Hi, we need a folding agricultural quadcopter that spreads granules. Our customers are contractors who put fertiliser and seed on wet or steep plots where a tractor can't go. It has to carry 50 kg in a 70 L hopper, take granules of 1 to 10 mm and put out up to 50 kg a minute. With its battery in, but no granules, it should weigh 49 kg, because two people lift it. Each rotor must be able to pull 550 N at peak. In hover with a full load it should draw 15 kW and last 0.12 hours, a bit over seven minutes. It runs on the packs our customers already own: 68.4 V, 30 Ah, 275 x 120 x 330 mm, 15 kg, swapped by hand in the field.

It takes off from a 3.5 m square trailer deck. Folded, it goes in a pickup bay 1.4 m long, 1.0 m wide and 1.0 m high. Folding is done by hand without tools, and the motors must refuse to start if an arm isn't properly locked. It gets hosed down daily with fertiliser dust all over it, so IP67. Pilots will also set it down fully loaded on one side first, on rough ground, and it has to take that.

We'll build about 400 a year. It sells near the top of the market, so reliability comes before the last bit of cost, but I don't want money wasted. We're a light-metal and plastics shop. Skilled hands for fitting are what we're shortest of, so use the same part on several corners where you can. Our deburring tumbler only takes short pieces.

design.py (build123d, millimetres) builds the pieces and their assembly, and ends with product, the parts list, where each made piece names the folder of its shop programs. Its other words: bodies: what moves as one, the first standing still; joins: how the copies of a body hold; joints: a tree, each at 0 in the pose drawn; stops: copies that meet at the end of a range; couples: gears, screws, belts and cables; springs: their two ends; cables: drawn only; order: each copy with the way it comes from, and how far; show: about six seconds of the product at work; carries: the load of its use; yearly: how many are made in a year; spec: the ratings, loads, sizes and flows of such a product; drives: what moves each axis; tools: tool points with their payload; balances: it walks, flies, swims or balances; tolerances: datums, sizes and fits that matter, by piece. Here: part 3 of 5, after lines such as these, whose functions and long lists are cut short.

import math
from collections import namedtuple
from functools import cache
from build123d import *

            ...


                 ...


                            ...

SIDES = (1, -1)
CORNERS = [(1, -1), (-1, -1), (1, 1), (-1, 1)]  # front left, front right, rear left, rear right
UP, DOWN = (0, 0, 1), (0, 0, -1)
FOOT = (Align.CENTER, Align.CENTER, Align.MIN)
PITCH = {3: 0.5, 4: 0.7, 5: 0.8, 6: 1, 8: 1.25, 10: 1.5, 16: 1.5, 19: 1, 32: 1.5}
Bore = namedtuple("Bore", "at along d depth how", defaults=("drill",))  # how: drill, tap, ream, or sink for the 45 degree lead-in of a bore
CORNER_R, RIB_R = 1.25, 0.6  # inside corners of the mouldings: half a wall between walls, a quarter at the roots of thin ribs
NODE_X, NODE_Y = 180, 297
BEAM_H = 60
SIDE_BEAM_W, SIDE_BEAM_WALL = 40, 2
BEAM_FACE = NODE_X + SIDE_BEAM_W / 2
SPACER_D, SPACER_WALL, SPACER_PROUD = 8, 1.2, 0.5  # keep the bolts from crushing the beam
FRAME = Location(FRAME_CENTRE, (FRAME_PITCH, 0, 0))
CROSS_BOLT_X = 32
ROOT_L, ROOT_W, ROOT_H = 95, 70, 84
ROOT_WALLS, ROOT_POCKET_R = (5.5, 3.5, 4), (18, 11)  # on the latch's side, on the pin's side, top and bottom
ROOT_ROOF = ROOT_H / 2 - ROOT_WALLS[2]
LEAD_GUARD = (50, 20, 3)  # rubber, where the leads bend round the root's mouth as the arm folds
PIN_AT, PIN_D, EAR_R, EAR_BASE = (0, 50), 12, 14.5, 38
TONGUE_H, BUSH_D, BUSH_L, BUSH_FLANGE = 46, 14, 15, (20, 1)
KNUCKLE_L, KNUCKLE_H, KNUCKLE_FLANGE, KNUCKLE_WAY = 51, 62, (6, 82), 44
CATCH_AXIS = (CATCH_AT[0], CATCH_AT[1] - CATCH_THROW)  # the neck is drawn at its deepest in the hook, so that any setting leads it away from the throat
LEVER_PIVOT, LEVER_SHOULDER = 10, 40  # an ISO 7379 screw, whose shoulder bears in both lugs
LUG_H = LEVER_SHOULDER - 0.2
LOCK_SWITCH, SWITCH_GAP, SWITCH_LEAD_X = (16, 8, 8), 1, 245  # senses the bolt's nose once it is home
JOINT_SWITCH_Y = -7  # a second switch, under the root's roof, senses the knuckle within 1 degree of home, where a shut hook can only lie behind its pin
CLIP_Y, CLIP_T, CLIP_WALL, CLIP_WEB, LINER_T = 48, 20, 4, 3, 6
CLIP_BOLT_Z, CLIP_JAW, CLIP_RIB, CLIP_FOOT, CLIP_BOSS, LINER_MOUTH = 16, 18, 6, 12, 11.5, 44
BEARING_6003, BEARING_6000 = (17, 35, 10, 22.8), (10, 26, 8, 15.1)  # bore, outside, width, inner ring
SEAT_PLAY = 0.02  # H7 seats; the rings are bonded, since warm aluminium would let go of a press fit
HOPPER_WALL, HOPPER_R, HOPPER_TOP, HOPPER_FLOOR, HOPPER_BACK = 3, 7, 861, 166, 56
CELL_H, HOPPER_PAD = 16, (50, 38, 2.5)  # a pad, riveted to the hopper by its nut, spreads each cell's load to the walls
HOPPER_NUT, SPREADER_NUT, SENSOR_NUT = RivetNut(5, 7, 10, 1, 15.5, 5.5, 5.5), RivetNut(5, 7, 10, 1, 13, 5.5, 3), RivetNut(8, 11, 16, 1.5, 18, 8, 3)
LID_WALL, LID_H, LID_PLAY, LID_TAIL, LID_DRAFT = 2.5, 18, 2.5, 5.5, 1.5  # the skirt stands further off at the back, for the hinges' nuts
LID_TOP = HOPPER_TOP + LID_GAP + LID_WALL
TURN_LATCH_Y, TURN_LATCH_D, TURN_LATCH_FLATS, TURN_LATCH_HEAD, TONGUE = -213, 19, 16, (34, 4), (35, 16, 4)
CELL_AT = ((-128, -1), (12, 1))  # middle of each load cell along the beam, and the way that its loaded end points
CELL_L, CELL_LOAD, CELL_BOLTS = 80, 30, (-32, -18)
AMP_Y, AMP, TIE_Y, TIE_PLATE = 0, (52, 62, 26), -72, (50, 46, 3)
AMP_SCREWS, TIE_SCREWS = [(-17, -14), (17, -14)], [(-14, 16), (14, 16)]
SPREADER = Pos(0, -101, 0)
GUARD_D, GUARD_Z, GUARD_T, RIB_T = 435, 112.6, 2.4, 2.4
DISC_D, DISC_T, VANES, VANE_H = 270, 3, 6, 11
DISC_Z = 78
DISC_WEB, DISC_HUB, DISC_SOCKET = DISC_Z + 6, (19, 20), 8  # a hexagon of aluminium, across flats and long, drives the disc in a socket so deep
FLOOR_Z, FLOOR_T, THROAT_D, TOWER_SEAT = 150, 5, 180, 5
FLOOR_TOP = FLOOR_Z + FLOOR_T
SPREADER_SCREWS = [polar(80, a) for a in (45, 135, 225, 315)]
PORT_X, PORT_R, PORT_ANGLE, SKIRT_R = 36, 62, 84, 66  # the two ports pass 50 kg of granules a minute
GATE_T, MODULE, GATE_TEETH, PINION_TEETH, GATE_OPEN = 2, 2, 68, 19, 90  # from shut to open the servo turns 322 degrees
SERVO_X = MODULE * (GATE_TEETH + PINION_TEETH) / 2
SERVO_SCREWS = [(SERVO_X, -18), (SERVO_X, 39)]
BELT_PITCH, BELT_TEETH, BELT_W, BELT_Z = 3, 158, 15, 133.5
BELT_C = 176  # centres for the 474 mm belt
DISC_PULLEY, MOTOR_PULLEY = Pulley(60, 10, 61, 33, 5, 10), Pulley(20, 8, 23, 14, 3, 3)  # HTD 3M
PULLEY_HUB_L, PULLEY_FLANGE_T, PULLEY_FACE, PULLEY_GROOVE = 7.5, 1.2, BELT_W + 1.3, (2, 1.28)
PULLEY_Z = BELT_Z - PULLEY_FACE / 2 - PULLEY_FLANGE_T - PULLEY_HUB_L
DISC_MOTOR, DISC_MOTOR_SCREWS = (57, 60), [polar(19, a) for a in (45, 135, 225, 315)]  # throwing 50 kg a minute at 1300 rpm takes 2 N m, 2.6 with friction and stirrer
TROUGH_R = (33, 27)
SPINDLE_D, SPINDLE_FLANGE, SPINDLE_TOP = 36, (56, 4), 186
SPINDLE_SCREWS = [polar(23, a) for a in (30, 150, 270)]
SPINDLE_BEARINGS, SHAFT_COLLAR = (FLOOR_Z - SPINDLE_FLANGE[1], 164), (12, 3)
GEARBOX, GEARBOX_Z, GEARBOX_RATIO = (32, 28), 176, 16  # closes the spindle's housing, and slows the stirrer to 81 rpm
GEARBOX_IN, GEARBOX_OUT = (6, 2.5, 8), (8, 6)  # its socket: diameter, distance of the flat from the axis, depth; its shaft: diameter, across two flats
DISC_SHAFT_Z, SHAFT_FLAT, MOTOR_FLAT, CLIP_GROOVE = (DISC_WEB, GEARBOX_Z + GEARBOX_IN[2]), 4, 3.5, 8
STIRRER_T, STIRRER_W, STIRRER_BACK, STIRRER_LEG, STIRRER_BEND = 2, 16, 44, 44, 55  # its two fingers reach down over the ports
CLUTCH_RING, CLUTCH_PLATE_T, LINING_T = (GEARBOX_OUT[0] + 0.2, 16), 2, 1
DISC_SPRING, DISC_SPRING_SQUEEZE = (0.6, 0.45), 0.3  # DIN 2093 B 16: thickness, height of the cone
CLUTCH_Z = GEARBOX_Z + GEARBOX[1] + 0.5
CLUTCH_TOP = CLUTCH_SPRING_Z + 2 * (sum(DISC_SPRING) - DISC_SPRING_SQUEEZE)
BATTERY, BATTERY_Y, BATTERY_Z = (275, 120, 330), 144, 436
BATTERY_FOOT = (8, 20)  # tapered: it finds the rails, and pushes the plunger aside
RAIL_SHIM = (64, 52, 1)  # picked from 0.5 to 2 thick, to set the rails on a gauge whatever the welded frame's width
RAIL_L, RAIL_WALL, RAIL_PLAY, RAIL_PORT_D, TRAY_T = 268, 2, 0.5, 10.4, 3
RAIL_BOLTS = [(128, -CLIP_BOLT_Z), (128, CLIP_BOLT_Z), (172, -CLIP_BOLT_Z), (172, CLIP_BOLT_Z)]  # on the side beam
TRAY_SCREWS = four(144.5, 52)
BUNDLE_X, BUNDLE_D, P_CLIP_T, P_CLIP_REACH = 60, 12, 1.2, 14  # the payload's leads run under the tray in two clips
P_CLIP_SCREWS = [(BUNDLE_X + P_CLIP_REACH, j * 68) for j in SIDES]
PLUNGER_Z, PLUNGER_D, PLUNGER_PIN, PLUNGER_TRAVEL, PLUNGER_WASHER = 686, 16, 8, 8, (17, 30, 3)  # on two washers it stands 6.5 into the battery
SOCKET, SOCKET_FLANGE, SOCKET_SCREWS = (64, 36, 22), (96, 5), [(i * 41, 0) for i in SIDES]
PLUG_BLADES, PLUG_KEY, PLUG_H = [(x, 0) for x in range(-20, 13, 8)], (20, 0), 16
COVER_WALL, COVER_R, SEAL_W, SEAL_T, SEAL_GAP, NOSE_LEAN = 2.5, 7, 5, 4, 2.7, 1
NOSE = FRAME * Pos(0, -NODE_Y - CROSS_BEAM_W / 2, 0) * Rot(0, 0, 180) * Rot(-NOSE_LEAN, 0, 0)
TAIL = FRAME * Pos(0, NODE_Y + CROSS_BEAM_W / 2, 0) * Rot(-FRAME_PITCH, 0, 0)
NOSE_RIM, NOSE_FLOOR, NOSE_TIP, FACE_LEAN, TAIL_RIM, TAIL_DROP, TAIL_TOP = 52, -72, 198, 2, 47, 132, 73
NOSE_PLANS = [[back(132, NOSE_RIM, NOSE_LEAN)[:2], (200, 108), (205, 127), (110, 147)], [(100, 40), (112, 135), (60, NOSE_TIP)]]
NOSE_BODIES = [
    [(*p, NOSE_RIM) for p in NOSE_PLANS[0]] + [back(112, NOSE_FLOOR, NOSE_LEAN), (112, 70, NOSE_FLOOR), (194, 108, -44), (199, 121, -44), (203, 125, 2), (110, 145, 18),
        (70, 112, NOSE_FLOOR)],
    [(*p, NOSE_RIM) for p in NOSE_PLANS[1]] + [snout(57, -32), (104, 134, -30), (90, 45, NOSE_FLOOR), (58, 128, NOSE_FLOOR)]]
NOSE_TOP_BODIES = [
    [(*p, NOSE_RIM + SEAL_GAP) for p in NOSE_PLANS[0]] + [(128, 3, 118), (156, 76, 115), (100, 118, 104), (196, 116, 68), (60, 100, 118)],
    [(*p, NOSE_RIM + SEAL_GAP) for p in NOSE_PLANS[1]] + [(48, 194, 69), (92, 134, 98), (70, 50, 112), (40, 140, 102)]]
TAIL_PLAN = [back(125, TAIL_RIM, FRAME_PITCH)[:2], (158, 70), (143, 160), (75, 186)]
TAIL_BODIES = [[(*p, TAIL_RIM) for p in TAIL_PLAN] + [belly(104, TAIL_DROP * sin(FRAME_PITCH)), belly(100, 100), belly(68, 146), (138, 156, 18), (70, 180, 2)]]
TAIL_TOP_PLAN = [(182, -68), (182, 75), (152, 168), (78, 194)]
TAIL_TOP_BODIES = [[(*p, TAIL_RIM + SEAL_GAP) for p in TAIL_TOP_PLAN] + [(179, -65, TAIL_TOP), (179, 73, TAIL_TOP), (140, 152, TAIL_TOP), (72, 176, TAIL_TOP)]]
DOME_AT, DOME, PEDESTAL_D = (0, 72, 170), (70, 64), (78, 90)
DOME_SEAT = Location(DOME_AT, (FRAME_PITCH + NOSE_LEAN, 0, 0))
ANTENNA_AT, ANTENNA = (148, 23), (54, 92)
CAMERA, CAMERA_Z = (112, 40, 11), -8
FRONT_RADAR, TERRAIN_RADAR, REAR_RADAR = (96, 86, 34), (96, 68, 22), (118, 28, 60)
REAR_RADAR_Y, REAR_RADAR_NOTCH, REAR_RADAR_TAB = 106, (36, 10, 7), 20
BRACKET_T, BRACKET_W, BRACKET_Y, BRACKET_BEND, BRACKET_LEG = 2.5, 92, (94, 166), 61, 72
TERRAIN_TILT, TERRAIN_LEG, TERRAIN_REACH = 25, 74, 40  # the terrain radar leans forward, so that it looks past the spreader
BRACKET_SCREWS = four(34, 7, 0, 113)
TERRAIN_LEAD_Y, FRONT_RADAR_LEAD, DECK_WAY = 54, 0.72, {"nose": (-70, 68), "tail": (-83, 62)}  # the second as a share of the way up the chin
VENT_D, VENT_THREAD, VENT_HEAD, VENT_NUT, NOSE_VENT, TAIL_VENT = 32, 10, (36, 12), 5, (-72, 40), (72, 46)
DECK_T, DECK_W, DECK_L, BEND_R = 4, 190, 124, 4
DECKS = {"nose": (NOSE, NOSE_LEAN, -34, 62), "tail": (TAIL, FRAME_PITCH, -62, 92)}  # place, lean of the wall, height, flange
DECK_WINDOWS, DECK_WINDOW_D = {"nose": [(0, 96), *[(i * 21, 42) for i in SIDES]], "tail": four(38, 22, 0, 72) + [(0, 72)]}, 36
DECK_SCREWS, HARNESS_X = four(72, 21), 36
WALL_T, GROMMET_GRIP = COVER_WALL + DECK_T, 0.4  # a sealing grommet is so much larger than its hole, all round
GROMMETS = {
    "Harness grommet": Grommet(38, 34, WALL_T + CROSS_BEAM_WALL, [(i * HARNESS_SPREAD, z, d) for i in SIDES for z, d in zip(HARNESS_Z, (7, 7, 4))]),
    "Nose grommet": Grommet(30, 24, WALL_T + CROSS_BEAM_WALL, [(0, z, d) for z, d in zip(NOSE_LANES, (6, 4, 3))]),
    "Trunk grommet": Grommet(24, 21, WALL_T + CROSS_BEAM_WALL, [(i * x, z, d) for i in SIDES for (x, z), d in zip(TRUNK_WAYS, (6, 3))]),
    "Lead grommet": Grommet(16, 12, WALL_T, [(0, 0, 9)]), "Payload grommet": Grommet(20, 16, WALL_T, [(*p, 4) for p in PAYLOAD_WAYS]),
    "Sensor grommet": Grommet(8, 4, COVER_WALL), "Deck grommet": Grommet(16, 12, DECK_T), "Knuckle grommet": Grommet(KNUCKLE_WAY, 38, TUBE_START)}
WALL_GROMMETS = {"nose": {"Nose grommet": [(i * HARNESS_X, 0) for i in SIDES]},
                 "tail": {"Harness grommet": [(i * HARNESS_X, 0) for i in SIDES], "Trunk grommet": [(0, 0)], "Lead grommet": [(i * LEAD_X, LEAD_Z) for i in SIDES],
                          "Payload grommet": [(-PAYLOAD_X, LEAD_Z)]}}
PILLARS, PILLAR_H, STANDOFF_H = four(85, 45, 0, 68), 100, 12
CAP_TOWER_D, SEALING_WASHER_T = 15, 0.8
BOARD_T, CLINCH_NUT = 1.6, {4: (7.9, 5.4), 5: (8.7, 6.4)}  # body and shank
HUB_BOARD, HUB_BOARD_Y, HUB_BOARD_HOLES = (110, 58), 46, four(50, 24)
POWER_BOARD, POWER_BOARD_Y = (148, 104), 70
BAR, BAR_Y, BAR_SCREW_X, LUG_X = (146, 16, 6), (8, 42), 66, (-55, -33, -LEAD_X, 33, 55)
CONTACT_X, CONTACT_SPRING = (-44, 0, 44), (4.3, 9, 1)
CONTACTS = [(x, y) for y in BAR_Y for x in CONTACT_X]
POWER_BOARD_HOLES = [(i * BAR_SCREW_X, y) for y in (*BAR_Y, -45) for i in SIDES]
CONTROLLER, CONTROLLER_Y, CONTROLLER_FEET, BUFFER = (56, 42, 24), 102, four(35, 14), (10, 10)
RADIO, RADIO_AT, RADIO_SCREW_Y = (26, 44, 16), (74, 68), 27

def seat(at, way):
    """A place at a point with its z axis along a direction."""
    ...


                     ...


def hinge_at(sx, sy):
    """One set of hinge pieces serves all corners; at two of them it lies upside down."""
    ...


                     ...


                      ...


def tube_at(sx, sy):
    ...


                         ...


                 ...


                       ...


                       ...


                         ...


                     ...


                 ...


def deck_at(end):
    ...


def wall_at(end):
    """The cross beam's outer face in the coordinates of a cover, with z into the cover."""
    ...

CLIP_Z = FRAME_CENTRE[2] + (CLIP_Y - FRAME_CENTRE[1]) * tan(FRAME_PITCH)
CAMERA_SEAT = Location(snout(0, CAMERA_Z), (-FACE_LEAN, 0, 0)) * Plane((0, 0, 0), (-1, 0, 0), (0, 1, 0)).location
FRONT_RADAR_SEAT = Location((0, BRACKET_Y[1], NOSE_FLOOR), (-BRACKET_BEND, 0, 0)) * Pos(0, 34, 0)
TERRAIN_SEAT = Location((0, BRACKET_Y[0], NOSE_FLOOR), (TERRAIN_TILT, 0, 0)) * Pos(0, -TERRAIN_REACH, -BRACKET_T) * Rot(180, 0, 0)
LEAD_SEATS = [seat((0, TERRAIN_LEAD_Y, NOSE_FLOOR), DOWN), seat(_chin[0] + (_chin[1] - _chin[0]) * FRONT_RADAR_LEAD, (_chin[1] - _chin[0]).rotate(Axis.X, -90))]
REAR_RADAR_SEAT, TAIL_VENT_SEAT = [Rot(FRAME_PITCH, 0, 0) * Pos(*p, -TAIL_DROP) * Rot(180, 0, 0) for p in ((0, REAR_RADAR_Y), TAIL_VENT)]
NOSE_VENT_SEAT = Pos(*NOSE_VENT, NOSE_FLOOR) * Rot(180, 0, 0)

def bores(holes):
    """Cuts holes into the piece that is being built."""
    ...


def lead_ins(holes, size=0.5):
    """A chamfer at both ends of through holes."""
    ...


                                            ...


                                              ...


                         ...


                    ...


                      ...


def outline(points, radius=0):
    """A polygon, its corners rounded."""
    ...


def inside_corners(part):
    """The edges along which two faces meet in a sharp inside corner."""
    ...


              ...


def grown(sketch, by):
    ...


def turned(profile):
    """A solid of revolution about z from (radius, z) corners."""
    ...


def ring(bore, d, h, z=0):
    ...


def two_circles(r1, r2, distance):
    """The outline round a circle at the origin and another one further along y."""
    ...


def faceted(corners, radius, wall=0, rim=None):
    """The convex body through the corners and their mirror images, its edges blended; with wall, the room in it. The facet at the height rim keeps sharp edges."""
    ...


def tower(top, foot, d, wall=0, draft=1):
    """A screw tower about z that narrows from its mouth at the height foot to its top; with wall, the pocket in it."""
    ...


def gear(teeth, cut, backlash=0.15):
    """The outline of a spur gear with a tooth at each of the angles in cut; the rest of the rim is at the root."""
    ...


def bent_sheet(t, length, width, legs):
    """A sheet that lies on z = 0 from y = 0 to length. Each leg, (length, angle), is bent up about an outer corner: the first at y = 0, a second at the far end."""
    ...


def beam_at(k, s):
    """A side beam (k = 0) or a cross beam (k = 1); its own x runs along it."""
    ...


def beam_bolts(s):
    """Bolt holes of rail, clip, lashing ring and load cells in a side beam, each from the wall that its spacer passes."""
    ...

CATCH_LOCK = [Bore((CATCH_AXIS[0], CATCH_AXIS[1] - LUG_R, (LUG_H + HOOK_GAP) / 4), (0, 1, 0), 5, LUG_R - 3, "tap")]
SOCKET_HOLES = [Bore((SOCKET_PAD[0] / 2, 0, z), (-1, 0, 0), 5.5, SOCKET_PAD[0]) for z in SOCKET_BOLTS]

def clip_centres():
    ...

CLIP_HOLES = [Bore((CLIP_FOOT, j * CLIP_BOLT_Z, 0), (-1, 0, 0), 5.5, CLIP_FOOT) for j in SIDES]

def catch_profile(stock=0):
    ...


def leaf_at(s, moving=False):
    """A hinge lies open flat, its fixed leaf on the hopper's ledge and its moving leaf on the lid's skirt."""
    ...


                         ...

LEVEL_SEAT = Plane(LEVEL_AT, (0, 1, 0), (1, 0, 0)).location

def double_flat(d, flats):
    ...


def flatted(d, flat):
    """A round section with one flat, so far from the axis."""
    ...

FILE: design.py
def make_pinion():
    with BuildPart() as pinion:
        extrude(gear(PINION_TEETH, [k * 360 / PINION_TEETH for k in range(PINION_TEETH)]), GATE_T, dir=UP)
        extrude(flatted(6.2, 2.35), GATE_T, mode=Mode.SUBTRACT)
    return pinion.part


def make_servo_case():
    with BuildPart() as case:
        with BuildSketch():
            with Locations((0, 10.5)):
                RectangleRounded(24, 45, 3)
        extrude(amount=-30)
        with BuildSketch():
            with Locations((0, 10.5)):
                RectangleRounded(12, 65, 3)
        extrude(amount=-3)
        bores(down([(x - SERVO_X, y) for x, y in SERVO_SCREWS], 0, 3.4, 3) + down([(0, 0)], 0, 8.04, 6))
    return case.part


SERVO_THREADS = down([(0, 0)], FLOOR_T + GATE_T + 0.1, 3, 8, "tap")


def make_servo_output():
    with BuildPart() as output:
        add(turned([(0, -6), (4, -6), (4, FLOOR_T + 0.2), (0, FLOOR_T + 0.2)]))
        extrude(flatted(6, 2.25), FLOOR_T + GATE_T + 0.1)
        bores(SERVO_THREADS)
    return output.part


def spindle_outside():
    r, low = SPINDLE_D / 2, SPINDLE_BEARINGS[0]
    return [(SPINDLE_FLANGE[0] / 2, low), (SPINDLE_FLANGE[0] / 2, FLOOR_Z), (r, FLOOR_Z), (r, SPINDLE_TOP - 0.5), (r - 0.5, SPINDLE_TOP)]


def spindle_inside():
    r, box, (low, high) = (BEARING_6000[1] + SEAT_PLAY) / 2, GEARBOX[0] / 2 + SEAT_PLAY, SPINDLE_BEARINGS
    return [(box + 0.4, SPINDLE_TOP), (box, SPINDLE_TOP - 1), (box, GEARBOX_Z), (r, GEARBOX_Z), (r, high), (r - 2, high), (r - 2, low + BEARING_6000[2]),
            (r, low + BEARING_6000[2]), (r, low + 0.4), (r + 0.4, low)]


SPINDLE_HOLES = upward(SPINDLE_SCREWS, SPINDLE_BEARINGS[0], 4.5, SPINDLE_FLANGE[1])


def make_spindle_housing():
    with BuildPart() as housing:
        add(turned(spindle_outside() + spindle_inside()))
        bores(SPINDLE_HOLES)
    return housing.part


CLIP_Z_RANGE = (SPINDLE_BEARINGS[0] - 1.15, SPINDLE_BEARINGS[0] - 0.1)
FLAT_TOP = BELT_Z - 5


def disc_shaft_profile(grooves=True):
    (low, top), r, step = DISC_SHAFT_Z, (BEARING_6000[0] - SEAT_PLAY) / 2, SPINDLE_BEARINGS[1] + BEARING_6000[2]
    groove = [(r, CLIP_Z_RANGE[0]), *[(CLIP_GROOVE / 2, z) for z in CLIP_Z_RANGE], (r, CLIP_Z_RANGE[1])]
    collar, tail = step + SHAFT_COLLAR[1], GEARBOX_IN[0] / 2 - SEAT_PLAY
    return [(0, low), (r - 0.4, low), (r, low + 0.4), *groove * grooves, (r, step), (SHAFT_COLLAR[0] / 2, step), (SHAFT_COLLAR[0] / 2, collar), (tail, collar),
            (tail, top - 0.4), (tail - 0.4, top), (0, top)]


DISC_THREAD = upward([(0, 0)], DISC_WEB, 5, 18, "tap")
TAIL_FLAT = (GEARBOX_IN[1] - SEAT_PLAY, GEARBOX_Z - 0.5)


def make_disc_shaft():
    with BuildPart() as shaft:
        add(turned(disc_shaft_profile()))
        with Locations((SHAFT_FLAT, 0, FLAT_TOP)):  # one flat for hub and pulley
            Box(4, 12, 60, align=(Align.MIN, Align.CENTER, Align.MAX), mode=Mode.SUBTRACT)
        with Locations((TAIL_FLAT[0], 0, TAIL_FLAT[1])):  # and one for the gearbox
            Box(4, 12, 20, align=(Align.MIN, Align.CENTER, Align.MIN), mode=Mode.SUBTRACT)
        bores(DISC_THREAD)
    return shaft.part


GEARBOX_CORE = (14, 12)  # its gears, bearings and lip seal are left out
STIRRER_THREAD = down([(0, 0)], CLUTCH_TOP, 4, 10, "tap")


def make_stirrer_gearbox():
    r, top = GEARBOX[0] / 2, GEARBOX_Z + GEARBOX[1]
    return turned([(GEARBOX_CORE[0] / 2 + 0.02, GEARBOX_Z), (r - 0.5, GEARBOX_Z), (r, GEARBOX_Z + 0.5), (r, top - 2), (r - 2, top), (GEARBOX_CORE[0] / 2 + 0.02, top)])


def make_gearbox_input():
    with BuildPart() as socket:
        with Locations((0, 0, GEARBOX_Z)):
            Cylinder(GEARBOX_CORE[0] / 2, GEARBOX_CORE[1], align=FOOT)
        extrude(Pos(0, 0, GEARBOX_Z) * flatted(*GEARBOX_IN[:2]), GEARBOX_IN[2] + 1, mode=Mode.SUBTRACT)
    return socket.part


def make_gearbox_output():
    low = GEARBOX_Z + GEARBOX_CORE[1] + 0.5
    with BuildPart() as output:
        with Locations((0, 0, low)):
            Cylinder(GEARBOX_CORE[0] / 2, CLUTCH_Z - low, align=FOOT)
        extrude(Pos(0, 0, CLUTCH_Z) * double_flat(*GEARBOX_OUT), CLUTCH_TOP - CLUTCH_Z, dir=UP)
        bores(STIRRER_THREAD)
    return output.part


def make_clutch_plate():
    with BuildPart() as plate:
        with BuildSketch():
            Circle(CLUTCH_RING[1] / 2)
            add(double_flat(CLUTCH_RING[0], GEARBOX_OUT[1] + 0.2), mode=Mode.SUBTRACT)
        extrude(amount=CLUTCH_PLATE_T)
    return plate.part


def make_clutch_spring():
    """Unloaded; its outer edge stands on z = 0."""
    (bore, d), (t, cone) = CLUTCH_RING, DISC_SPRING
    return turned([(d / 2, 0), (d / 2, t), (bore / 2, cone + t), (bore / 2, cone)])


STIRRER_SHEET = STIRRER_T, STIRRER_BACK, STIRRER_W, [(STIRRER_LEG, STIRRER_BEND)] * 2


def stirrer_eye():
    with BuildSketch() as eye:
        with Locations((0, STIRRER_BACK / 2)):
            Circle(CLUTCH_RING[0] / 2)
    return eye.sketch


def make_stirrer():
    with BuildPart() as strip:
        add(bent_sheet(*STIRRER_SHEET))
        extrude(stirrer_eye(), STIRRER_T, mode=Mode.SUBTRACT)
    return strip.part


HUB_BORE = down([(0, 0)], DISC_HUB[1], BEARING_6000[0], DISC_HUB[1], "ream")
HUB_LOCK = [Bore((0, DISC_HUB[0] / 2, (DISC_HUB[1] + DISC_SOCKET) / 2), (0, -1, 0), 5, (DISC_HUB[0] - BEARING_6000[0]) / 2 + 1, "tap")]


def make_disc_hub():
    with BuildPart() as hub:
        with BuildSketch():
            RegularPolygon(DISC_HUB[0] / 2, 6, major_radius=False)
        extrude(amount=DISC_HUB[1])
        bores(HUB_BORE + lead_ins(HUB_BORE) + HUB_LOCK)
    return hub.part


def disc_pocket():
    """The recess for screw and washer, cored from below."""
    return turned([(0, DISC_Z), (9.7, DISC_Z), (9.5, DISC_WEB - DISC_T), (2.75, DISC_WEB - DISC_T), (2.7, DISC_WEB), (0, DISC_WEB)])


def make_disc():
    top, socket = DISC_Z + DISC_T, DISC_HUB[0] / 2 + 0.05
    with BuildPart() as disc:
        add(turned([(0, DISC_Z), (DISC_D / 2 - 0.2, DISC_Z), (DISC_D / 2, top), (0, top)]))
        with BuildSketch(Plane.XY.offset(top)):
            RegularPolygon(socket + DISC_T, 6, major_radius=False, rotation=30)
            with PolarLocations(DISC_D / 4 + 14, VANES):
                Rectangle(DISC_D / 2 - 30, RIB_T)
        extrude(amount=VANE_H, taper=1)
        fillet(inside_corners(disc.part), RIB_R)
        with BuildSketch(Plane.XY.offset(DISC_WEB)):
            RegularPolygon(socket, 6, major_radius=False, rotation=30)
        extrude(amount=DISC_SOCKET, taper=-0.6, mode=Mode.SUBTRACT)
        add(disc_pocket(), mode=Mode.SUBTRACT)
    return disc.part


def guard_pockets():
    """The screw towers, cored from below."""
    with BuildPart() as pockets:
        with Locations(*SPREADER_SCREWS):
            add(tower(FLOOR_Z - TOWER_SEAT + RIB_T, GUARD_Z, 14.4, RIB_T))
            with Locations((0, 0, FLOOR_Z - TOWER_SEAT)):
                Cone(2.85, 2.75, TOWER_SEAT, align=FOOT)
    return pockets.part


def make_guard_ring():
    """The flat guard, with a skirt round the falling granules and a trough that keeps them off the belt."""
    top, height = GUARD_Z + GUARD_T, FLOOR_Z - GUARD_Z - GUARD_T
    trough = lambda by: two_circles(TROUGH_R[0] + by, TROUGH_R[1] + by, BELT_C)
    with BuildPart() as guard:
        add(turned([(0, GUARD_Z), (GUARD_D / 2 - 0.2, GUARD_Z), (GUARD_D / 2, top), (SKIRT_R + RIB_T, top), (SKIRT_R + RIB_T - 0.4, FLOOR_Z), (0, FLOOR_Z)]))
        with BuildSketch(Plane.XY.offset(top)):  # ribs
            with PolarLocations(SKIRT_R + 71, 8, start_angle=22.5):
                Rectangle(140, 1.8)
            with Locations((SERVO_X, 12)):
                Rectangle(44, 70, mode=Mode.SUBTRACT)
        extrude(amount=6, taper=1)
        add(turned([(0, GUARD_Z), (SKIRT_R - 0.5, GUARD_Z), (SKIRT_R, FLOOR_Z), (0, FLOOR_Z)]), mode=Mode.SUBTRACT)
        extrude(Pos(0, 0, GUARD_Z) * trough(RIB_T), height + GUARD_T, dir=UP, taper=0.6)
        extrude(Pos(0, 0, FLOOR_Z) * trough(0.3), height, dir=DOWN, taper=0.6, mode=Mode.SUBTRACT)
        with Locations(*SPREADER_SCREWS):
            add(tower(FLOOR_Z, GUARD_Z + 1, 14.4))
        fillet(inside_corners(guard.part), RIB_R)
        add(guard_pockets(), mode=Mode.SUBTRACT)
        bores(upward([(0, 0)], GUARD_Z, BEARING_6000[0] + 1, GUARD_T))
    return guard.part


def pitch_r(teeth): return teeth * BELT_PITCH / (2 * math.pi)


def pulley_threads(p): return [Bore((*polar(p.hub / 2, a), PULLEY_HUB_L / 2), (*polar(-1, a), 0), p.screw, (p.hub - p.bore) / 2 + 1, "tap") for a in (0, 90)]

def make_pulley(p):
    r, low, (width, depth) = pitch_r(p.teeth) - 0.38, PULLEY_HUB_L + PULLEY_FLANGE_T, PULLEY_GROOVE
    high = low + PULLEY_FACE
    with BuildPart() as pulley:
        add(turned([(p.bore / 2, 0), (p.hub / 2, 0), (p.hub / 2, PULLEY_HUB_L), (p.flange / 2, PULLEY_HUB_L), (p.flange / 2, low), (r, low), (r, high),
                (p.flange / 2, high),
                    (p.flange / 2, high + PULLEY_FLANGE_T), (p.bore / 2, high + PULLEY_FLANGE_T)]))
        with BuildSketch(Plane.XY.offset(low)):
            with PolarLocations(r, p.teeth):
                SlotOverall(2 * depth, width)
        extrude(amount=PULLEY_FACE, mode=Mode.SUBTRACT)
        bores(pulley_threads(p))
    return pulley.part


def make_belt():
    loop = lambda by: two_circles(pitch_r(DISC_PULLEY.teeth) + by, pitch_r(MOTOR_PULLEY.teeth) + by, BELT_C)  # drawn without its teeth
    with BuildPart() as belt:
        extrude(loop(0.8) - loop(-0.38), BELT_W / 2, both=True)
    return belt.part


DISC_MOTOR_THREADS = upward(DISC_MOTOR_SCREWS, 0, 4, 8, "tap")


def make_disc_motor():
    r, h, bore = DISC_MOTOR[0] / 2, DISC_MOTOR[1], MOTOR_PULLEY.bore / 2 + 0.02
    with BuildPart() as motor:
        add(turned([(bore, 0), (r, 0), (r, h - 2), (r - 2, h), (0, h), (0, h - 10), (10.5, h - 10), (10.5, 10), (bore, 10)]))
        bores(DISC_MOTOR_THREADS)
    return motor.part


def make_disc_motor_rotor():
    r = MOTOR_PULLEY.bore / 2
    with BuildPart() as rotor:
        add(turned([(0, PULLEY_Z - FLOOR_TOP), (r, PULLEY_Z - FLOOR_TOP), (r, 10), (10, 10), (10, DISC_MOTOR[1] - 10), (0, DISC_MOTOR[1] - 10)]))
        with Locations((MOTOR_FLAT, 0, -16)):
            Box(2, 8, 30, align=(Align.MIN, Align.CENTER, Align.MAX), mode=Mode.SUBTRACT)
    return rotor.part


# ---------------------------------------------------------------- battery bay

RAIL_BACK = NODE_X - SIDE_BEAM_W / 2 - RAIL_SHIM[2]


def rail_section():
    """A hat that lies on the side beam and takes two corners of the battery, with two screw ports."""
    x, y, t = BATTERY[0] / 2 + RAIL_PLAY, BATTERY[1] / 2 + RAIL_PLAY, RAIL_WALL
    (px, py), r = TRAY_SCREWS[0], RAIL_PORT_D / 2
    with BuildSketch() as section:
        add(outline(mirrored([(RAIL_BACK, 42), (px + 2, py + 1), (px, py + r), (x + t, py + r), (x + t, y + t), (x - 12, y + t), (x - 12, y), (x, y), (x, py - r), (px, py - r),
                              (px + 2, py - 2), (RAIL_BACK - t, 40.8)])))
        with Locations(*[(px, j * py) for j in SIDES]):
            Circle(r)
            Circle(2.1, mode=Mode.SUBTRACT)
    return section.sketch


def rail_holes(sx):
    here = rail_at(sx).inverse()
    return (moved(here * FRAME, [Bore((sx * RAIL_BACK, y, z), (-sx, 0, 0), 5.5, 4) for y, z in RAIL_BOLTS]) + upward([p for p in TRAY_SCREWS if p[0] > 0], 0,
            5, 16, "tap")
            + [Bore((RAIL_BACK, 0, PLUNGER_Z - BATTERY_Z), (-1, 0, 0), PLUNGER_D + 0.5, 4)] * (sx > 0))


def rail(sx):
    with BuildPart() as part:
        extrude(rail_section(), RAIL_L, dir=UP)
        bores(rail_holes(sx))
    return part.part


def make_left_rail(): return rail(1)
def make_right_rail(): return rail(-1)


SHIM_Y = sum(y for y, _ in RAIL_BOLTS) / len(RAIL_BOLTS)


def make_rail_shim():
    with BuildPart() as shim:
        with BuildSketch():
            RectangleRounded(*RAIL_SHIM[:2], 3)
            with Locations(*[(y - SHIM_Y, z) for y, z in RAIL_BOLTS]):
                Circle(3, mode=Mode.SUBTRACT)
        extrude(amount=RAIL_SHIM[2])
    return shim.part


def make_battery_tray():
    with BuildPart() as tray:
        with BuildSketch():
            RectangleRounded(2 * RAIL_BACK - 10, BATTERY[1] + 8, 6)
            with Locations((BUNDLE_X + P_CLIP_REACH / 2, 0)):  # ears for the cable clips
                RectangleRounded(32, 2 * P_CLIP_SCREWS[0][1] + 14, 5)
            RectangleRounded(52, 22, 3, mode=Mode.SUBTRACT)
            with Locations(*TRAY_SCREWS):
                Circle(2.75, mode=Mode.SUBTRACT)
            with Locations(*SOCKET_SCREWS, *P_CLIP_SCREWS):
                Circle(2.25, mode=Mode.SUBTRACT)
            with Locations(*four(92, 24)):
                RectangleRounded(76, 30, 6, mode=Mode.SUBTRACT)
        extrude(amount=TRAY_T)
    return tray.part


def make_cable_clip():
    """The leads run along y over the origin; the screw's hole is at +x."""
    r, t, end = BUNDLE_D / 2, P_CLIP_T, P_CLIP_REACH + 5
    with BuildPart() as clip:
        with BuildSketch(Plane.XZ):
            with Locations((0, r + t)):
                Circle(r + t)
            Rectangle(end, 2 * t, align=(Align.MIN, Align.MIN))
            with Locations((0, r + t)):
                Circle(r, mode=Mode.SUBTRACT)
        extrude(amount=5, both=True)
        bores(upward([(P_CLIP_REACH, 0)], 0, 4.4, 2 * t))
    return clip.part


def make_battery_socket():
    # Its power and CAN contacts and their insert, which floats 1.5 each way in the flange, are drawn as one piece with the housing
    top = TRAY_T + PLUG_H
    with BuildPart() as socket:
        with BuildSketch():
            RectangleRounded(*SOCKET[:2], 4)
        extrude(amount=-SOCKET[2])
        with BuildSketch():
            RectangleRounded(SOCKET_FLANGE[0], SOCKET[1], 4)
        extrude(amount=-SOCKET_FLANGE[1])
        Box(50, 20, TRAY_T, align=FOOT)
        for x, _ in PLUG_BLADES:
            extrude(Plane.XZ * Pos(x, 0) * outline(both_sides([(1, 0), (1, top - 3), (0.3, top)])), 7, both=True)
        with Locations(PLUG_KEY):  # centres the insert before the blades meet, and lets the battery in one way round only
            add(turned([(0, 0), (3, 0), (3, top + 1), (0.8, top + 8), (0, top + 8)]))
        bores(down(SOCKET_SCREWS, 0, 4.5, SOCKET_FLANGE[1]))
    return socket.part


def make_battery():
    with BuildPart() as battery:
        with BuildSketch():
            RectangleRounded(*BATTERY[:2], 6)
        extrude(amount=BATTERY[2])
        chamfer(battery.faces().sort_by(Axis.Z)[-1].edges(), 5)
        for side, plane in zip(BATTERY, (Plane.XZ, Plane.YZ)):  # tapered foot
            extrude(plane * outline(both_sides([(side / 2 - BATTERY_FOOT[0], 0), (side / 2, BATTERY_FOOT[1]), (side / 2, BATTERY[2])])), BATTERY[0], both=True,
                    mode=Mode.INTERSECT)
        with Locations((0, 0, BATTERY[2])):  # grip
            Box(130, 22, 30, align=FOOT)
            Box(106, 22, 20, align=FOOT, mode=Mode.SUBTRACT)
        Box(SOCKET_FLANGE[0], SOCKET[1], 6, align=FOOT, mode=Mode.SUBTRACT)  # plug bay
        with Locations(*PLUG_BLADES):
            Box(2.2, 15, PLUG_H + 2, align=FOOT, mode=Mode.SUBTRACT)
        with Locations((0, 0, 40)), GridLocations(34, BATTERY[1], 7, 2):  # cooling grooves
            Box(14, 4, 240, align=FOOT, mode=Mode.SUBTRACT)
        with BuildSketch(Plane.YZ.offset(BATTERY[0] / 2)):  # for the plunger
            with Locations((0, PLUNGER_Z - BATTERY_Z)):
                SlotOverall(PLUNGER_PIN + 3, PLUNGER_PIN + 0.6)
        extrude(amount=-PLUNGER_TRAVEL, mode=Mode.SUBTRACT)
        bores(upward([PLUG_KEY], 0, 6.4, PLUG_H + 10))
    return battery.part


PLUNGER_THREAD, PLUNGER_HEX = 26, (19, 8)


def make_plunger_body():
    with BuildPart() as body:
        add(ring(PLUNGER_PIN, PLUNGER_D, PLUNGER_THREAD, -PLUNGER_THREAD))
        with BuildSketch():
            RegularPolygon(PLUNGER_HEX[0] / 2, 6, major_radius=False)
            Circle(PLUNGER_PIN / 2, mode=Mode.SUBTRACT)
        extrude(amount=PLUNGER_HEX[1])
    return body.part


def make_plunger_pin():
    r, tip, knob = PLUNGER_PIN / 2 - 0.03, -PLUNGER_THREAD - PLUNGER_TRAVEL, PLUNGER_HEX[1]
    return turned([(0, tip), (r - 0.6, tip), (r, tip + 0.6), (r, knob), (9.6, knob), (9.6, knob + 11), (15.5, knob + 18), (15.5, knob + 22), (9, knob + 29), (0, knob + 29)])


# ---------------------------------------------------------------- nose and tail

def cover_body(bodies, rim, wall=0):
    with BuildPart() as body:
        for corners in bodies:
            add(faceted(corners, COVER_R, wall, rim))
    return body.part


def wall_holes(end):
    """Through a cover's back wall and its deck's flange: the screws, then the grommets."""
    grommets = [h for name, points in WALL_GROMMETS[end].items() for h in upward(points, 0, GROMMETS[name].hole, WALL_T + 1)]
    return moved(wall_at(end), upward(DECK_SCREWS, 0, CLINCH_NUT[5][1], WALL_T + 1) + grommets)


CAMERA_SCREWS, TERRAIN_SCREWS, REAR_RADAR_SCREWS = [(i * 22, 0) for i in SIDES], four(34, 22), [(i * 44, 0) for i in SIDES]
VENT_HOLE = down([(0, 0)], 0, VENT_D + 0.3, 4)
NOSE_HOLES = (wall_holes("nose") + moved(CAMERA_SEAT, down(CAMERA_SCREWS, 0, 4.5, 4) + down([(0, 0)], 0, 12, 4)) + upward(BRACKET_SCREWS, NOSE_FLOOR, 4.5, 4)
              + [h for place in LEAD_SEATS for h in moved(place, down([(0, 0)], 0, GROMMETS["Sensor grommet"].hole, 4))] + moved(NOSE_VENT_SEAT, VENT_HOLE))
TAIL_HOLES = wall_holes("tail") + moved(REAR_RADAR_SEAT, down(REAR_RADAR_SCREWS, 0, 4.5, 4) + down([(0, 0)], 0, 8, 4)) + moved(TAIL_VENT_SEAT, VENT_HOLE)


def hollowed(outside, room):
    """A cover's wall, its creases rounded."""
    with BuildPart() as wall:
        add(outside)
        add(room, mode=Mode.SUBTRACT)
        if creases := inside_corners(wall.part):
            fillet(creases, CORNER_R)
    return wall.part


def lower_cover(bodies, rim, holes):
    with BuildPart() as cover:
        add(hollowed(cover_body(bodies, rim), cover_body(bodies, rim, COVER_WALL)))
        bores(holes)
    return cover.part


def make_nose_cover(drilled=True): return lower_cover(NOSE_BODIES, NOSE_RIM, NOSE_HOLES * drilled)
def make_tail_cover(drilled=True): return lower_cover(TAIL_BODIES, TAIL_RIM, TAIL_HOLES * drilled)


def pillar_tops(end):
    """Where a cap's screw towers stand, in the cover's coordinates."""
    return [spot(DECKS[end][0].inverse() * deck_at(end), x, y, DECK_T + PILLAR_H) for x, y in PILLARS]


def cap_pockets(end, top):
    with BuildPart() as pockets:
        with Locations(*pillar_tops(end)):
            add(tower(0, top - pillar_tops(end)[0].Z, CAP_TOWER_D, COVER_WALL))
            Cylinder(2.25, COVER_WALL, align=FOOT)
    return pockets.part


def cap(end, outside, room, top):
    """An upper cover, with four screw towers that stand on the deck's pillars."""
    foot = pillar_tops(end)[0].Z
    with BuildPart() as towers:
        with Locations(*pillar_tops(end)):
            add(tower(0, top - foot, CAP_TOWER_D))
        add(outside + Pos(0, 0, foot) * Solid.make_box(400, 400, 12, Plane((-200, -100, 0))), mode=Mode.INTERSECT)
    with BuildPart() as part:
        add(hollowed(outside, room))
        add(towers.part)
        fillet(inside_corners(part.part).sort_by(SortBy.LENGTH, reverse=True), CORNER_R)
        add(cap_pockets(end, top), mode=Mode.SUBTRACT)
    return part.part


@cache
def nose_cap_body(wall=0):
    """With the pedestal of the all-round radar, whose top is level in flight."""
    x, y, z = DOME_AT
    with BuildPart() as pedestal:
        with Locations((x, y, z - 76)):
            Cone(PEDESTAL_D[1] / 2 - wall, PEDESTAL_D[0] / 2 - wall - 1, 88, align=FOOT)
        split(bisect_by=Plane(DOME_SEAT).offset(-wall), keep=Keep.BOTTOM)
    return cover_body(NOSE_TOP_BODIES, NOSE_RIM + SEAL_GAP, wall) + pedestal.part


DOME_SCREWS, ANTENNA_SCREWS, ANTENNA_LEAD = [(i * 22, 0) for i in SIDES], [(i * 18, 0) for i in SIDES], (-15, 13)
NOSE_CAP_HOLES = moved(DOME_SEAT, down(DOME_SCREWS, 0, 4.5, 4) + down([(0, 0)], 0, 8, 4))
NOSE_CAP_TOP = 124


def antenna_seat(s): return Location((s * ANTENNA_AT[0], ANTENNA_AT[1], TAIL_TOP), (0, 0, 90 - s * 90))


TAIL_CAP_HOLES = [h for s in SIDES for h in moved(antenna_seat(s),
    down(ANTENNA_SCREWS, 0, 4.5, COVER_WALL) + down([(ANTENNA_LEAD[0], s * ANTENNA_LEAD[1])], 0, 5, COVER_WALL))]


def make_nose_cap(drilled=True):
    with BuildPart() as part:
        add(cap("nose", nose_cap_body(), nose_cap_body(COVER_WALL), NOSE_CAP_TOP))
        bores(NOSE_CAP_HOLES * drilled)
    return part.part


def tail_cap_body(wall=0): return cover_body(TAIL_TOP_BODIES, TAIL_RIM + SEAL_GAP, wall)


def rim_plan(plan, inset=0): return grown(outline(both_sides(plan), COVER_R), -inset) if inset else outline(both_sides(plan), COVER_R)


def make_tail_cap():
    rim, roof, room = TAIL_RIM + SEAL_GAP, TAIL_TOP - COVER_WALL, tail_cap_body(COVER_WALL)
    with BuildPart() as rib:  # stands on the tail cover's rim
        extrude(Pos(0, 0, TAIL_TOP - 1) * rim_plan(TAIL_PLAN, 0.2), TAIL_TOP - 1 - rim, dir=DOWN, taper=0.6)
        extrude(Pos(0, 0, rim) * rim_plan(TAIL_PLAN, 2), TAIL_TOP - 1 - rim, dir=UP, taper=0.6, mode=Mode.SUBTRACT)
        extrude(Pos(0, 0, roof) * rim_plan(TAIL_TOP_PLAN), COVER_WALL, dir=UP)  # the roof that it blends into
        fillet(inside_corners(rib.part).filter_by(level(roof)), RIB_R)
        add(room, mode=Mode.INTERSECT)
    with BuildPart() as part:
        add(cap("tail", tail_cap_body(), room, TAIL_TOP))
        add(rib.part)
        bores(TAIL_CAP_HOLES)
    return part.part


def cover_seal(plans):
    with BuildPart() as seal:
        with BuildSketch():
            for plan in plans:
                add(rim_plan(plan))
            for plan in plans:
                add(rim_plan(plan, SEAL_W), mode=Mode.SUBTRACT)
        extrude(amount=SEAL_T)
    return seal.part


def make_nose_seal(): return cover_seal(NOSE_PLANS)
def make_tail_seal(): return cover_seal([TAIL_PLAN])


def deck_taps(end):
    if end == "tail":
        return down(PILLARS + [(x, POWER_BOARD_Y + y) for x, y in POWER_BOARD_HOLES], DECK_T, 4, DECK_T, "tap")
    return (down(PILLARS + [(x, CONTROLLER_Y + y) for x, y in CONTROLLER_FEET], DECK_T, 4, DECK_T, "tap")
            + down([(x, HUB_BOARD_Y + y) for x, y in HUB_BOARD_HOLES] + [(RADIO_AT[0], RADIO_AT[1] + j * RADIO_SCREW_Y) for j in SIDES], DECK_T, 3, DECK_T, "tap"))


def deck_cutouts(end):
    """The holes of the flange, a way down to the sensors, and holes that lighten the deck."""
    return moved(deck_at(end).inverse() * DECKS[end][0], wall_holes(end)) + down([DECK_WAY[end]], DECK_T, GROMMETS["Deck grommet"].hole, DECK_T) + down(DECK_WINDOWS[end], DECK_T,
            DECK_WINDOW_D, DECK_T)


def deck(end):
    _, lean, _, flange = DECKS[end]
    with BuildPart() as part:
        add(bent_sheet(DECK_T, DECK_L, DECK_W, [(flange, 90 - lean)]))
        bores(deck_cutouts(end) + deck_taps(end))
    return part.part


def make_nose_deck(): return deck("nose")
def make_tail_deck(): return deck("tail")


FRONT_RADAR_SCREWS = four(30, 18)
BRACKET_AT = Pos(0, BRACKET_Y[1], NOSE_FLOOR) * Rot(180, 0, 0)
BRACKET_SHEET = BRACKET_T, BRACKET_Y[1] - BRACKET_Y[0], BRACKET_W, [(BRACKET_LEG, BRACKET_BEND), (TERRAIN_LEG, TERRAIN_TILT)]
BRACKET_HOLES = moved(BRACKET_AT.inverse(), down(BRACKET_SCREWS, NOSE_FLOOR, CLINCH_NUT[4][1], BRACKET_T) + moved(FRONT_RADAR_SEAT, down(FRONT_RADAR_SCREWS, 0, 4.5, BRACKET_T))
    + moved(TERRAIN_SEAT, upward(TERRAIN_SCREWS, -BRACKET_T, 4.5, BRACKET_T) + upward([(0, 0)], -BRACKET_T, 20, BRACKET_T)))


def make_radar_bracket():
    with BuildPart() as part:
        add(bent_sheet(*BRACKET_SHEET))
        bores(BRACKET_HOLES)
    return part.part


def link_antenna_seat(s):
    """On the inside of a wing's rear facet, upright."""
    a, b, c = [Vector(s * x, y, z) for x, y, z in (NOSE_BODIES[0][k] for k in (0, 1, 6))]
    inward = (b - a).cross(c - a).normalized() * s
    return Plane(a * 0.2 + b * 0.45 + c * 0.35 + inward * COVER_WALL, b - c, inward).location


def unit_threads(points, d=4): return upward(points, 0, d, 8, "tap")


def boxed_unit(size, screws, edge=3):
    """A sealed unit that stands on z = 0, with tapped holes in its back."""
    with BuildPart() as unit:
        with BuildSketch():
            RectangleRounded(*size[:2], 6)
        extrude(amount=size[2])
        chamfer(unit.faces().sort_by(Axis.Z)[-1].edges(), edge)
        with BuildSketch(Plane.XY.offset(size[2] * 0.55)):  # the radome's seam
            Rectangle(*size[:2])
            RectangleRounded(size[0] - 2, size[1] - 2, 5, mode=Mode.SUBTRACT)
        extrude(amount=1.5, mode=Mode.SUBTRACT)
        bores(unit_threads(screws))
    return unit.part


def make_rear_radar():
    """Its lower edge is notched on each side of a tab."""
    with BuildPart() as radar:
        add(boxed_unit(REAR_RADAR, REAR_RADAR_SCREWS))
        with Locations((0, REAR_RADAR[1] / 2, REAR_RADAR[2])), GridLocations(REAR_RADAR_NOTCH[0] + REAR_RADAR_TAB, 0, 2, 1):
            Box(*REAR_RADAR_NOTCH, align=(Align.CENTER, Align.MAX, Align.MAX), mode=Mode.SUBTRACT)
    return radar.part


def round_unit(size, screws, foot):
    r, h = size[0] / 2, size[1]
    with BuildPart() as unit:
        add(turned([(0, 0), (r + 2, 0), (r + 2, foot - 2), (r, foot), (r - 1, h), (0, h)]))
        fillet(unit.faces().sort_by(Axis.Z)[-1].edges(), 7)
        bores(unit_threads(screws))
    return unit.part


def make_camera():
    with BuildPart() as camera:
        with BuildSketch():
            SlotOverall(*CAMERA[:2])
        extrude(amount=CAMERA[2])
        chamfer(camera.faces().sort_by(Axis.Z)[-1].edges(), 2)
        with Locations((0, 0, CAMERA[2])):
            with GridLocations(72, 0, 2, 1):  # for the lamps
                Cylinder(10, 8, mode=Mode.SUBTRACT)
            Cone(5, 9, 6, mode=Mode.SUBTRACT)
        bores(unit_threads(CAMERA_SCREWS))
    return camera.part


def make_lamp_lens():
    with BuildPart() as lens:
        Cylinder(10, 7, align=FOOT)
        fillet(lens.faces().sort_by(Axis.Z)[-1].edges(), 3)
    return lens.part


def board(size, holes, d):
    with BuildPart() as part:
        with BuildSketch():
            RectangleRounded(*size, 3)
            with Locations(*holes):
                Circle(d / 2, mode=Mode.SUBTRACT)
        extrude(amount=BOARD_T)
    return part.part


def make_hub_board(): return board(HUB_BOARD, HUB_BOARD_HOLES, 3.2)
def make_power_board(): return board(POWER_BOARD, POWER_BOARD_HOLES + CONTACTS, 4.3)


BAR_HOLES = down([(x, 0) for x in LUG_X], BAR[2], 5, BAR[2], "tap") + down([(x, 0) for x in CONTACT_X], BAR[2], 4, BAR[2], "tap")


def make_bus_bar():
    with BuildPart() as bar:
        with BuildSketch():
            RectangleRounded(*BAR[:2], 2)
            with GridLocations(2 * BAR_SCREW_X, 0, 2, 1):
                Circle(2.25, mode=Mode.SUBTRACT)
        extrude(amount=BAR[2])
        bores(BAR_HOLES)
    return bar.part


LUG_MOUTH = Location((0, -9, 1), (-25, 0, 0)) * Pos(0, -12, 3) * Rot(90, 0, 0)


def make_cable_lug():
    with BuildPart() as lug:
        with BuildSketch():
            with Locations((0, -2)):
                RectangleRounded(12, 16, 2)
            Circle(2.65, mode=Mode.SUBTRACT)
        extrude(amount=2)
        with Locations(LUG_MOUTH * Pos(0, 0, -12.5)):
            Cylinder(3.6, 12.5, align=FOOT)
    return lug.part


def eared_box(size, holes, d, flange):
    with BuildPart() as unit:
        with BuildSketch():
            RectangleRounded(*size[:2], 3)
        extrude(amount=size[2])
        chamfer(unit.faces().sort_by(Axis.Z)[-1].edges(), 1.5)
        with BuildSketch():
            RectangleRounded(*flange, 3)
        extrude(amount=2)
        bores(down(holes, 2, d, 2))
    return unit.part


def make_flight_controller(): return eared_box(CONTROLLER, CONTROLLER_FEET, 4.5, (82, CONTROLLER[1]))
def make_radio(): return eared_box(RADIO, [(0, j * RADIO_SCREW_Y) for j in SIDES], 3.4, (10, 2 * RADIO_SCREW_Y + 8))
def make_buffer(): return turned([(0, -10), (2, -10), (2, 0), (BUFFER[0] / 2, 0), (BUFFER[0] / 2, BUFFER[1]), (2, BUFFER[1]), (2, BUFFER[1] + 10), (0, BUFFER[1] + 10)])


# ---------------------------------------------------------------- standard parts

KEY = {3: 2.5, 4: 3, 5: 4, 6: 5, 8: 6}
NUT = {4: (7, 5), 5: (8, 6.2), 8: (13, 9.2), 10: (16, 11.2), 16: (24, 8)}  # across flats, height
SHOULDER_SCREW, SHOULDER_PLAY = {10: (8, 13, 6.25, 2.8, 16, 7, 5, 4.2)}, 0.03


def headed(profile, top, key, depth):
    with BuildPart() as screw:
        add(turned(profile))
        with BuildSketch(Plane.XY.offset(top)):
            RegularPolygon(key / 2, 6, major_radius=False)
        extrude(amount=-depth, mode=Mode.SUBTRACT)
    return screw.part


def shank(d, length): return [(0, -length), (0.38 * d, -length), (d / 2, 0.12 * d - length), (d / 2, 0)]


@cache
def cap_screw(d, length):
    r = {3: 5.5, 4: 7, 5: 8.5, 6: 10}[d] / 2
    return headed([*shank(d, length), (r, 0), (r, 0.9 * d), (r - 0.08 * d, d), (0, d)], d, KEY[d], 0.55 * d)


@cache
def button_screw(d, length):
    r, h = {3: 5.7, 4: 7.6, 5: 9.5, 6: 10.5}[d] / 2, 0.55 * d
    return headed([*shank(d, length), (r, 0), (r, 0.15 * h), (0.9 * r, 0.4 * h), (0.4 * r, h), (0, h)], h, KEY[d] - 1, 0.3 * d)


def tapping_screw(length): return headed([(0, -length), (0.4, -length), (2.1, 3.4 - length), (2.1, 0), (4, 0), (4, 2), (2.6, 3.5), (0, 3.5)], 3.5, 2.5, 1.8)


def shoulder_screw(size, length):
    """ISO 7379; the shoulder is ground to f9, and its end lies on z = 0."""
    thread, reach, neck, neck_l, head, k, key, socket = SHOULDER_SCREW[size]
    lead, edge, top, r = 0.6 * PITCH[thread], 0.03 * size, length + k, (size - SHOULDER_PLAY) / 2
    return headed([(0, -reach), (thread / 2 - lead, -reach), (thread / 2, lead - reach), (thread / 2, -neck_l), (neck / 2, -neck_l), (neck / 2, 0), (r - edge, 0), (r, edge), (r, length - 2),
                   (0.47 * size, length - 2), (0.47 * size, length), (head / 2, length), (head / 2, top - 0.04 * head), (0.46 * head, top), (0, top)], top, key, socket)


def set_screw(d, length): return headed([*shank(d, length), (0, 0)], 0, d / 2, 0.47 * d)
def countersunk_screw(d, length): return headed([*shank(d, length)[:-1], (d / 2, -0.62 * d), (1.12 * d, 0), (0, 0)], 0, KEY[d] - 0.5, 0.44 * d)


def hexagon(across, h, holes, stud=None):
    with BuildPart() as part:
        with BuildSketch():
            RegularPolygon(across / 2, 6, major_radius=False)
        extrude(amount=h)
        if stud:
            add(turned([*shank(*stud), (0, 0)]))
        bores(holes)
    return part.part


def nut(d): return hexagon(*NUT[d], upward([(0, 0)], 0, d, NUT[d][1]))
def standoff_threads(d, h): return down([(0, 0)], h, d, 10, "tap")
def standoff(d, h): return hexagon({3: 5.5, 4: 7}[d], h, standoff_threads(d, h), (d, 6))
def inner_ring(size): return ring(size[0], size[3], size[2])
def outer_ring(size): return ring(size[3] + 0.04, size[1], size[2])
def make_bush(): return ring(PIN_D, BUSH_D + 0.04, BUSH_L, BUSH_FLANGE[1] - BUSH_L) + ring(PIN_D, *BUSH_FLANGE)
def clinch_nut(d): return ring(d, CLINCH_NUT[d][0], 2) + ring(d, CLINCH_NUT[d][1], 0.9, -0.9)


def rivet_nut(n):
    """As set: its neck has folded to a collar behind the sheet."""
    r, neck, collar, end = n.hole / 2, 0.56 * n.d, 0.675 * n.hole, n.head_t - n.length + 2
    return turned([(neck, n.head_t), (n.head / 2, n.head_t), (n.head / 2, 0), (r, 0), (r, -n.grip), (collar, -n.grip), (collar, -n.grip - 1.2), (r, -n.grip - 1.2), (r, end),
                   (n.d / 2, end), (n.d / 2, end + n.thread), (neck, end + n.thread)])


def grommet(hole, bore, panel, ways):
    r, rim, neck = hole / 2, hole / 2 + 2, hole / 2 + GROMMET_GRIP * bool(ways)
    with BuildPart() as part:
        add(turned([(bore / 2, 2), (rim - 1, 2), (rim, 1), (rim, 0), (neck, 0), (neck, -panel), (r + 0.9, -panel), (r + 0.9, -panel - 0.5), (r - 0.5, -panel - 2),
                (bore / 2, -panel - 2)]))
        if ways:
            Cylinder(bore / 2, 2, align=FOOT)
            bores([Bore((x, y, 0), UP, d, 2) for x, y, d in ways])
    return part.part


def make_vent():
    # The O-ring under its hexagon and the membrane under its slotted cap are left out
    across, h = VENT_HEAD
    with BuildPart() as vent:
        with BuildSketch():
            RegularPolygon(across / 2, 6, major_radius=False)
        extrude(amount=h / 3)
        add(turned([(0, -VENT_THREAD), (VENT_D / 2, -VENT_THREAD), (VENT_D / 2, 0), (across / 2 - 1, 0), (across / 2 - 1, h - 2), (across / 2 - 3, h), (0, h)]))
        bores(upward([(0, 0)], -VENT_THREAD, VENT_D - 6, VENT_THREAD + h - 3))
        with Locations((0, 0, h / 2 + 0.5)), PolarLocations(across / 2, 6):
            Box(across / 2, 8, 3, mode=Mode.SUBTRACT)
    return vent.part


def make_e_clip():
    with BuildPart() as clip:
        add(ring(CLIP_GROOVE, 16, 1))
        extrude(outline(mirrored([(0, 3.3), (3, 3.3), (9, 6)])), 1, dir=UP, mode=Mode.SUBTRACT)
    return clip.part


# ---------------------------------------------------------------- where every copy stands

FLIP, HERE = Rot(180, 0, 0), Location()
ARMS = ["front left", "front right", "rear left", "rear right"]


def each(place, *locals): return [place(*c) * k for c in CORNERS for k in locals or [HERE]]
def at(points, z, turn=HERE): return [Pos(x, y, z) * turn for x, y in points]
def on(place, locals): return [place * k for k in locals]
def mouths(place, holes, lift=0): return [place * seat(h.at, -Vector(h.along)) * Pos(0, 0, lift) for h in holes]
def exits(place, holes, depth=None): return [place * seat(Vector(h.at) + Vector(h.along) * (depth or h.depth), h.along) for h in holes]
def clip_at(sx): return Plane((sx * BEAM_FACE, CLIP_Y, CLIP_Z), (sx, 0, 0), (0, -sx, 0)).location
def bolted_at(sx, sy): return hinge_at(sx, sy) * upright(sx, sy)
def pivot_at(sx, sy): return lever_at(sx, sy) * upright(sx, sy) * Pos(0, 0, LUG_H / 2 - LEVER_SHOULDER)
def catch_at(sx, sy): return hinge_at(sx, sy) * Pos(*CATCH_AXIS) * Rot(0, 0 if sx * sy < 0 else 180, 0) * Pos(0, 0, LUG_H / 2)
def leaves(z, turn=HERE): return [p for moving in (False, True) for s in SIDES for p in on(leaf_at(s, moving), at(leaf_screws(moving), z[moving], turn))]
def pulley_screws(p, y, flat): return [SPREADER * Pos(0, y, PULLEY_Z + PULLEY_HUB_L / 2) * Rot(0, 0, a) * seat((r + p.screw_l, 0, 0), (1, 0, 0))
    for a, r in ((0, flat), (90, p.bore / 2 - 0.01))]


CELLS = [cell_at(s, y, way) for s in SIDES for y, way in CELL_AT]
HUB_BOARD_AT = deck_at("nose") * Pos(0, HUB_BOARD_Y, DECK_T + STANDOFF_H)
POWER_BOARD_AT = deck_at("tail") * Pos(0, POWER_BOARD_Y, DECK_T + STANDOFF_H)
CONTROLLER_AT = deck_at("nose") * Pos(0, CONTROLLER_Y, DECK_T + BUFFER[1])
RADIO_PLACE = deck_at("nose") * Pos(*RADIO_AT, DECK_T)
BARS = [POWER_BOARD_AT * Pos(0, y, BOARD_T) * Rot(0, 0, 180 * k) for k, y in enumerate(BAR_Y)]  # minus, plus
LUGS = [POWER_BOARD_AT * Pos(s * x, y, BOARD_T + BAR[2]) for s, y in zip(SIDES, BAR_Y) for x in LUG_X]
TERRAIN_AT, VENTS = NOSE * TERRAIN_SEAT, [NOSE * NOSE_VENT_SEAT, TAIL * TAIL_VENT_SEAT]
TRAY_AT = Pos(0, BATTERY_Y, BATTERY_Z - TRAY_T)
PLUNGER_AT = seat((RAIL_BACK + 2 * PLUNGER_WASHER[2], BATTERY_Y, PLUNGER_Z), (1, 0, 0))
SERVO_AT, DISC_MOTOR_AT = SPREADER * Pos(SERVO_X, 0, FLOOR_Z), SPREADER * Pos(0, BELT_C, FLOOR_TOP)
SOCKETS = [(socket_at(*c), SOCKET_HOLES) for c in CORNERS]
RAIL_BOLT_HOLES = [Bore((s * (RAIL_BACK - RAIL_WALL), y, z), (s, 0, 0), 5, RAIL_WALL + RAIL_SHIM[2] + SIDE_BEAM_W + SPACER_PROUD) for s in SIDES for y, z in RAIL_BOLTS]
TURN_LATCH_AT = Pos(0, TURN_LATCH_Y, LID_TOP)
LEAF_WALLS = -HOPPER_WALL, -LID_WALL * cos(LID_DRAFT)
PADS = [cell * Pos(CELL_LOAD, 0, CELL_H + HOPPER_NUT.head_t) for cell in CELLS]

SENSOR_AT = LEVEL_SEAT * Pos(0, 0, SENSOR_NUT.head_t)
WALLS = {end: DECKS[end][0] * wall_at(end) for end in DECKS}
BLADES = {hand: [blade_at(sx, sy, k) for sx, sy in CORNERS if sx * sy == hand for k in (0, 1)] for hand in SIDES}

AT = {
    "Left beam": [beam_at(0, 1)], "Right beam": [beam_at(0, -1)], "Front beam": [beam_at(1, -1)], "Rear beam": [beam_at(1, 1)],
    "Hinge root": each(hinge_at), "Lead guard": each(hinge_at, Plane((-LEAD_GUARD[1] / 2, ROOT_W / 2 - ROOT_WALLS[1], 0), UP, (0, -1, 0)).location), "Catch pin": each(catch_at),
    "Joint switch": [hinge_at(*c) * Pos(-SWITCH_GAP - LOCK_SWITCH[0] / 2, JOINT_SWITCH_Y, 0) * upright(*c) * Pos(0, 0, ROOT_ROOF) * FLIP for c in CORNERS],
    "Catch screw": each(hinge_at, seat((CATCH_AXIS[0], CATCH_AXIS[1] - catch_profile()[-2][0] - 5, CATCH_LOCK[0].at[2]), (0, -1, 0))),
    **{f"{arm.capitalize()} socket": [socket_at(*c)] for arm, c in zip(ARMS, CORNERS)},
    "Front gusset": [gusset_at(s, -1) for s in SIDES], "Rear gusset": [gusset_at(s, 1) for s in SIDES],
    "Skid": [skid_at(s) for s in SIDES], "Skid bolt": [p for k in SOCKETS for p in mouths(*k)], "Skid nut": [p for k in SOCKETS for p in exits(*k)],
    "Arm clip": [clip_at(s) for s in SIDES], "Clip liner": [clip_at(s) * Pos(*c) for s in SIDES for c in clip_centres()],
    "Clip bolt": [p for s in SIDES for p in exits(clip_at(s), CLIP_HOLES, CLIP_FOOT + SIDE_BEAM_W + SPACER_PROUD)],
    "Clip washer": [p for s in SIDES for p in mouths(clip_at(s), CLIP_HOLES)], "Clip nut": [p for s in SIDES for p in mouths(clip_at(s), CLIP_HOLES, 1)],
    **{name: [p for s in SIDES for p in mouths(beam_at(0, s), beam_bolts(s)[k])] for k, name in enumerate(("Short spacer", "Long spacer"))},
    "Load cell": CELLS, "Cell bolt": [p for cell in CELLS for p in on(cell, at([(x, 0) for x in CELL_BOLTS], -BEAM_H - SPACER_PROUD, FLIP))],
    "Weighing amplifier": [flank_at(s, AMP_Y) for s in SIDES], "Amplifier screw": [p for s in SIDES for p in on(flank_at(s, AMP_Y), at(AMP_SCREWS, 3))],
    "Lashing ring": [flank_at(s, TIE_Y) for s in SIDES], "Lashing nut": [p for s in SIDES for p in on(flank_at(s, TIE_Y), at(TIE_SCREWS, TIE_PLATE[2]))],
    "Lashing bolt": [p for s in SIDES for p in on(flank_at(s, TIE_Y), at(TIE_SCREWS, -SIDE_BEAM_W - SPACER_PROUD, FLIP))],

    "Knuckle": each(hinge_at), "Knuckle grommet": each(hinge_at, Rot(0, -90, 0)), "Sleeve": each(hinge_at),
    **{f"{arm.capitalize()} tube": [tube_at(*c)] for arm, c in zip(ARMS, CORNERS)},
    "Cross bolt": each(bolted_at, Pos(CROSS_BOLT_X, 0, KNUCKLE_H / 2)), "Cross nut": each(bolted_at, Pos(CROSS_BOLT_X, 0, -KNUCKLE_H / 2) * FLIP),
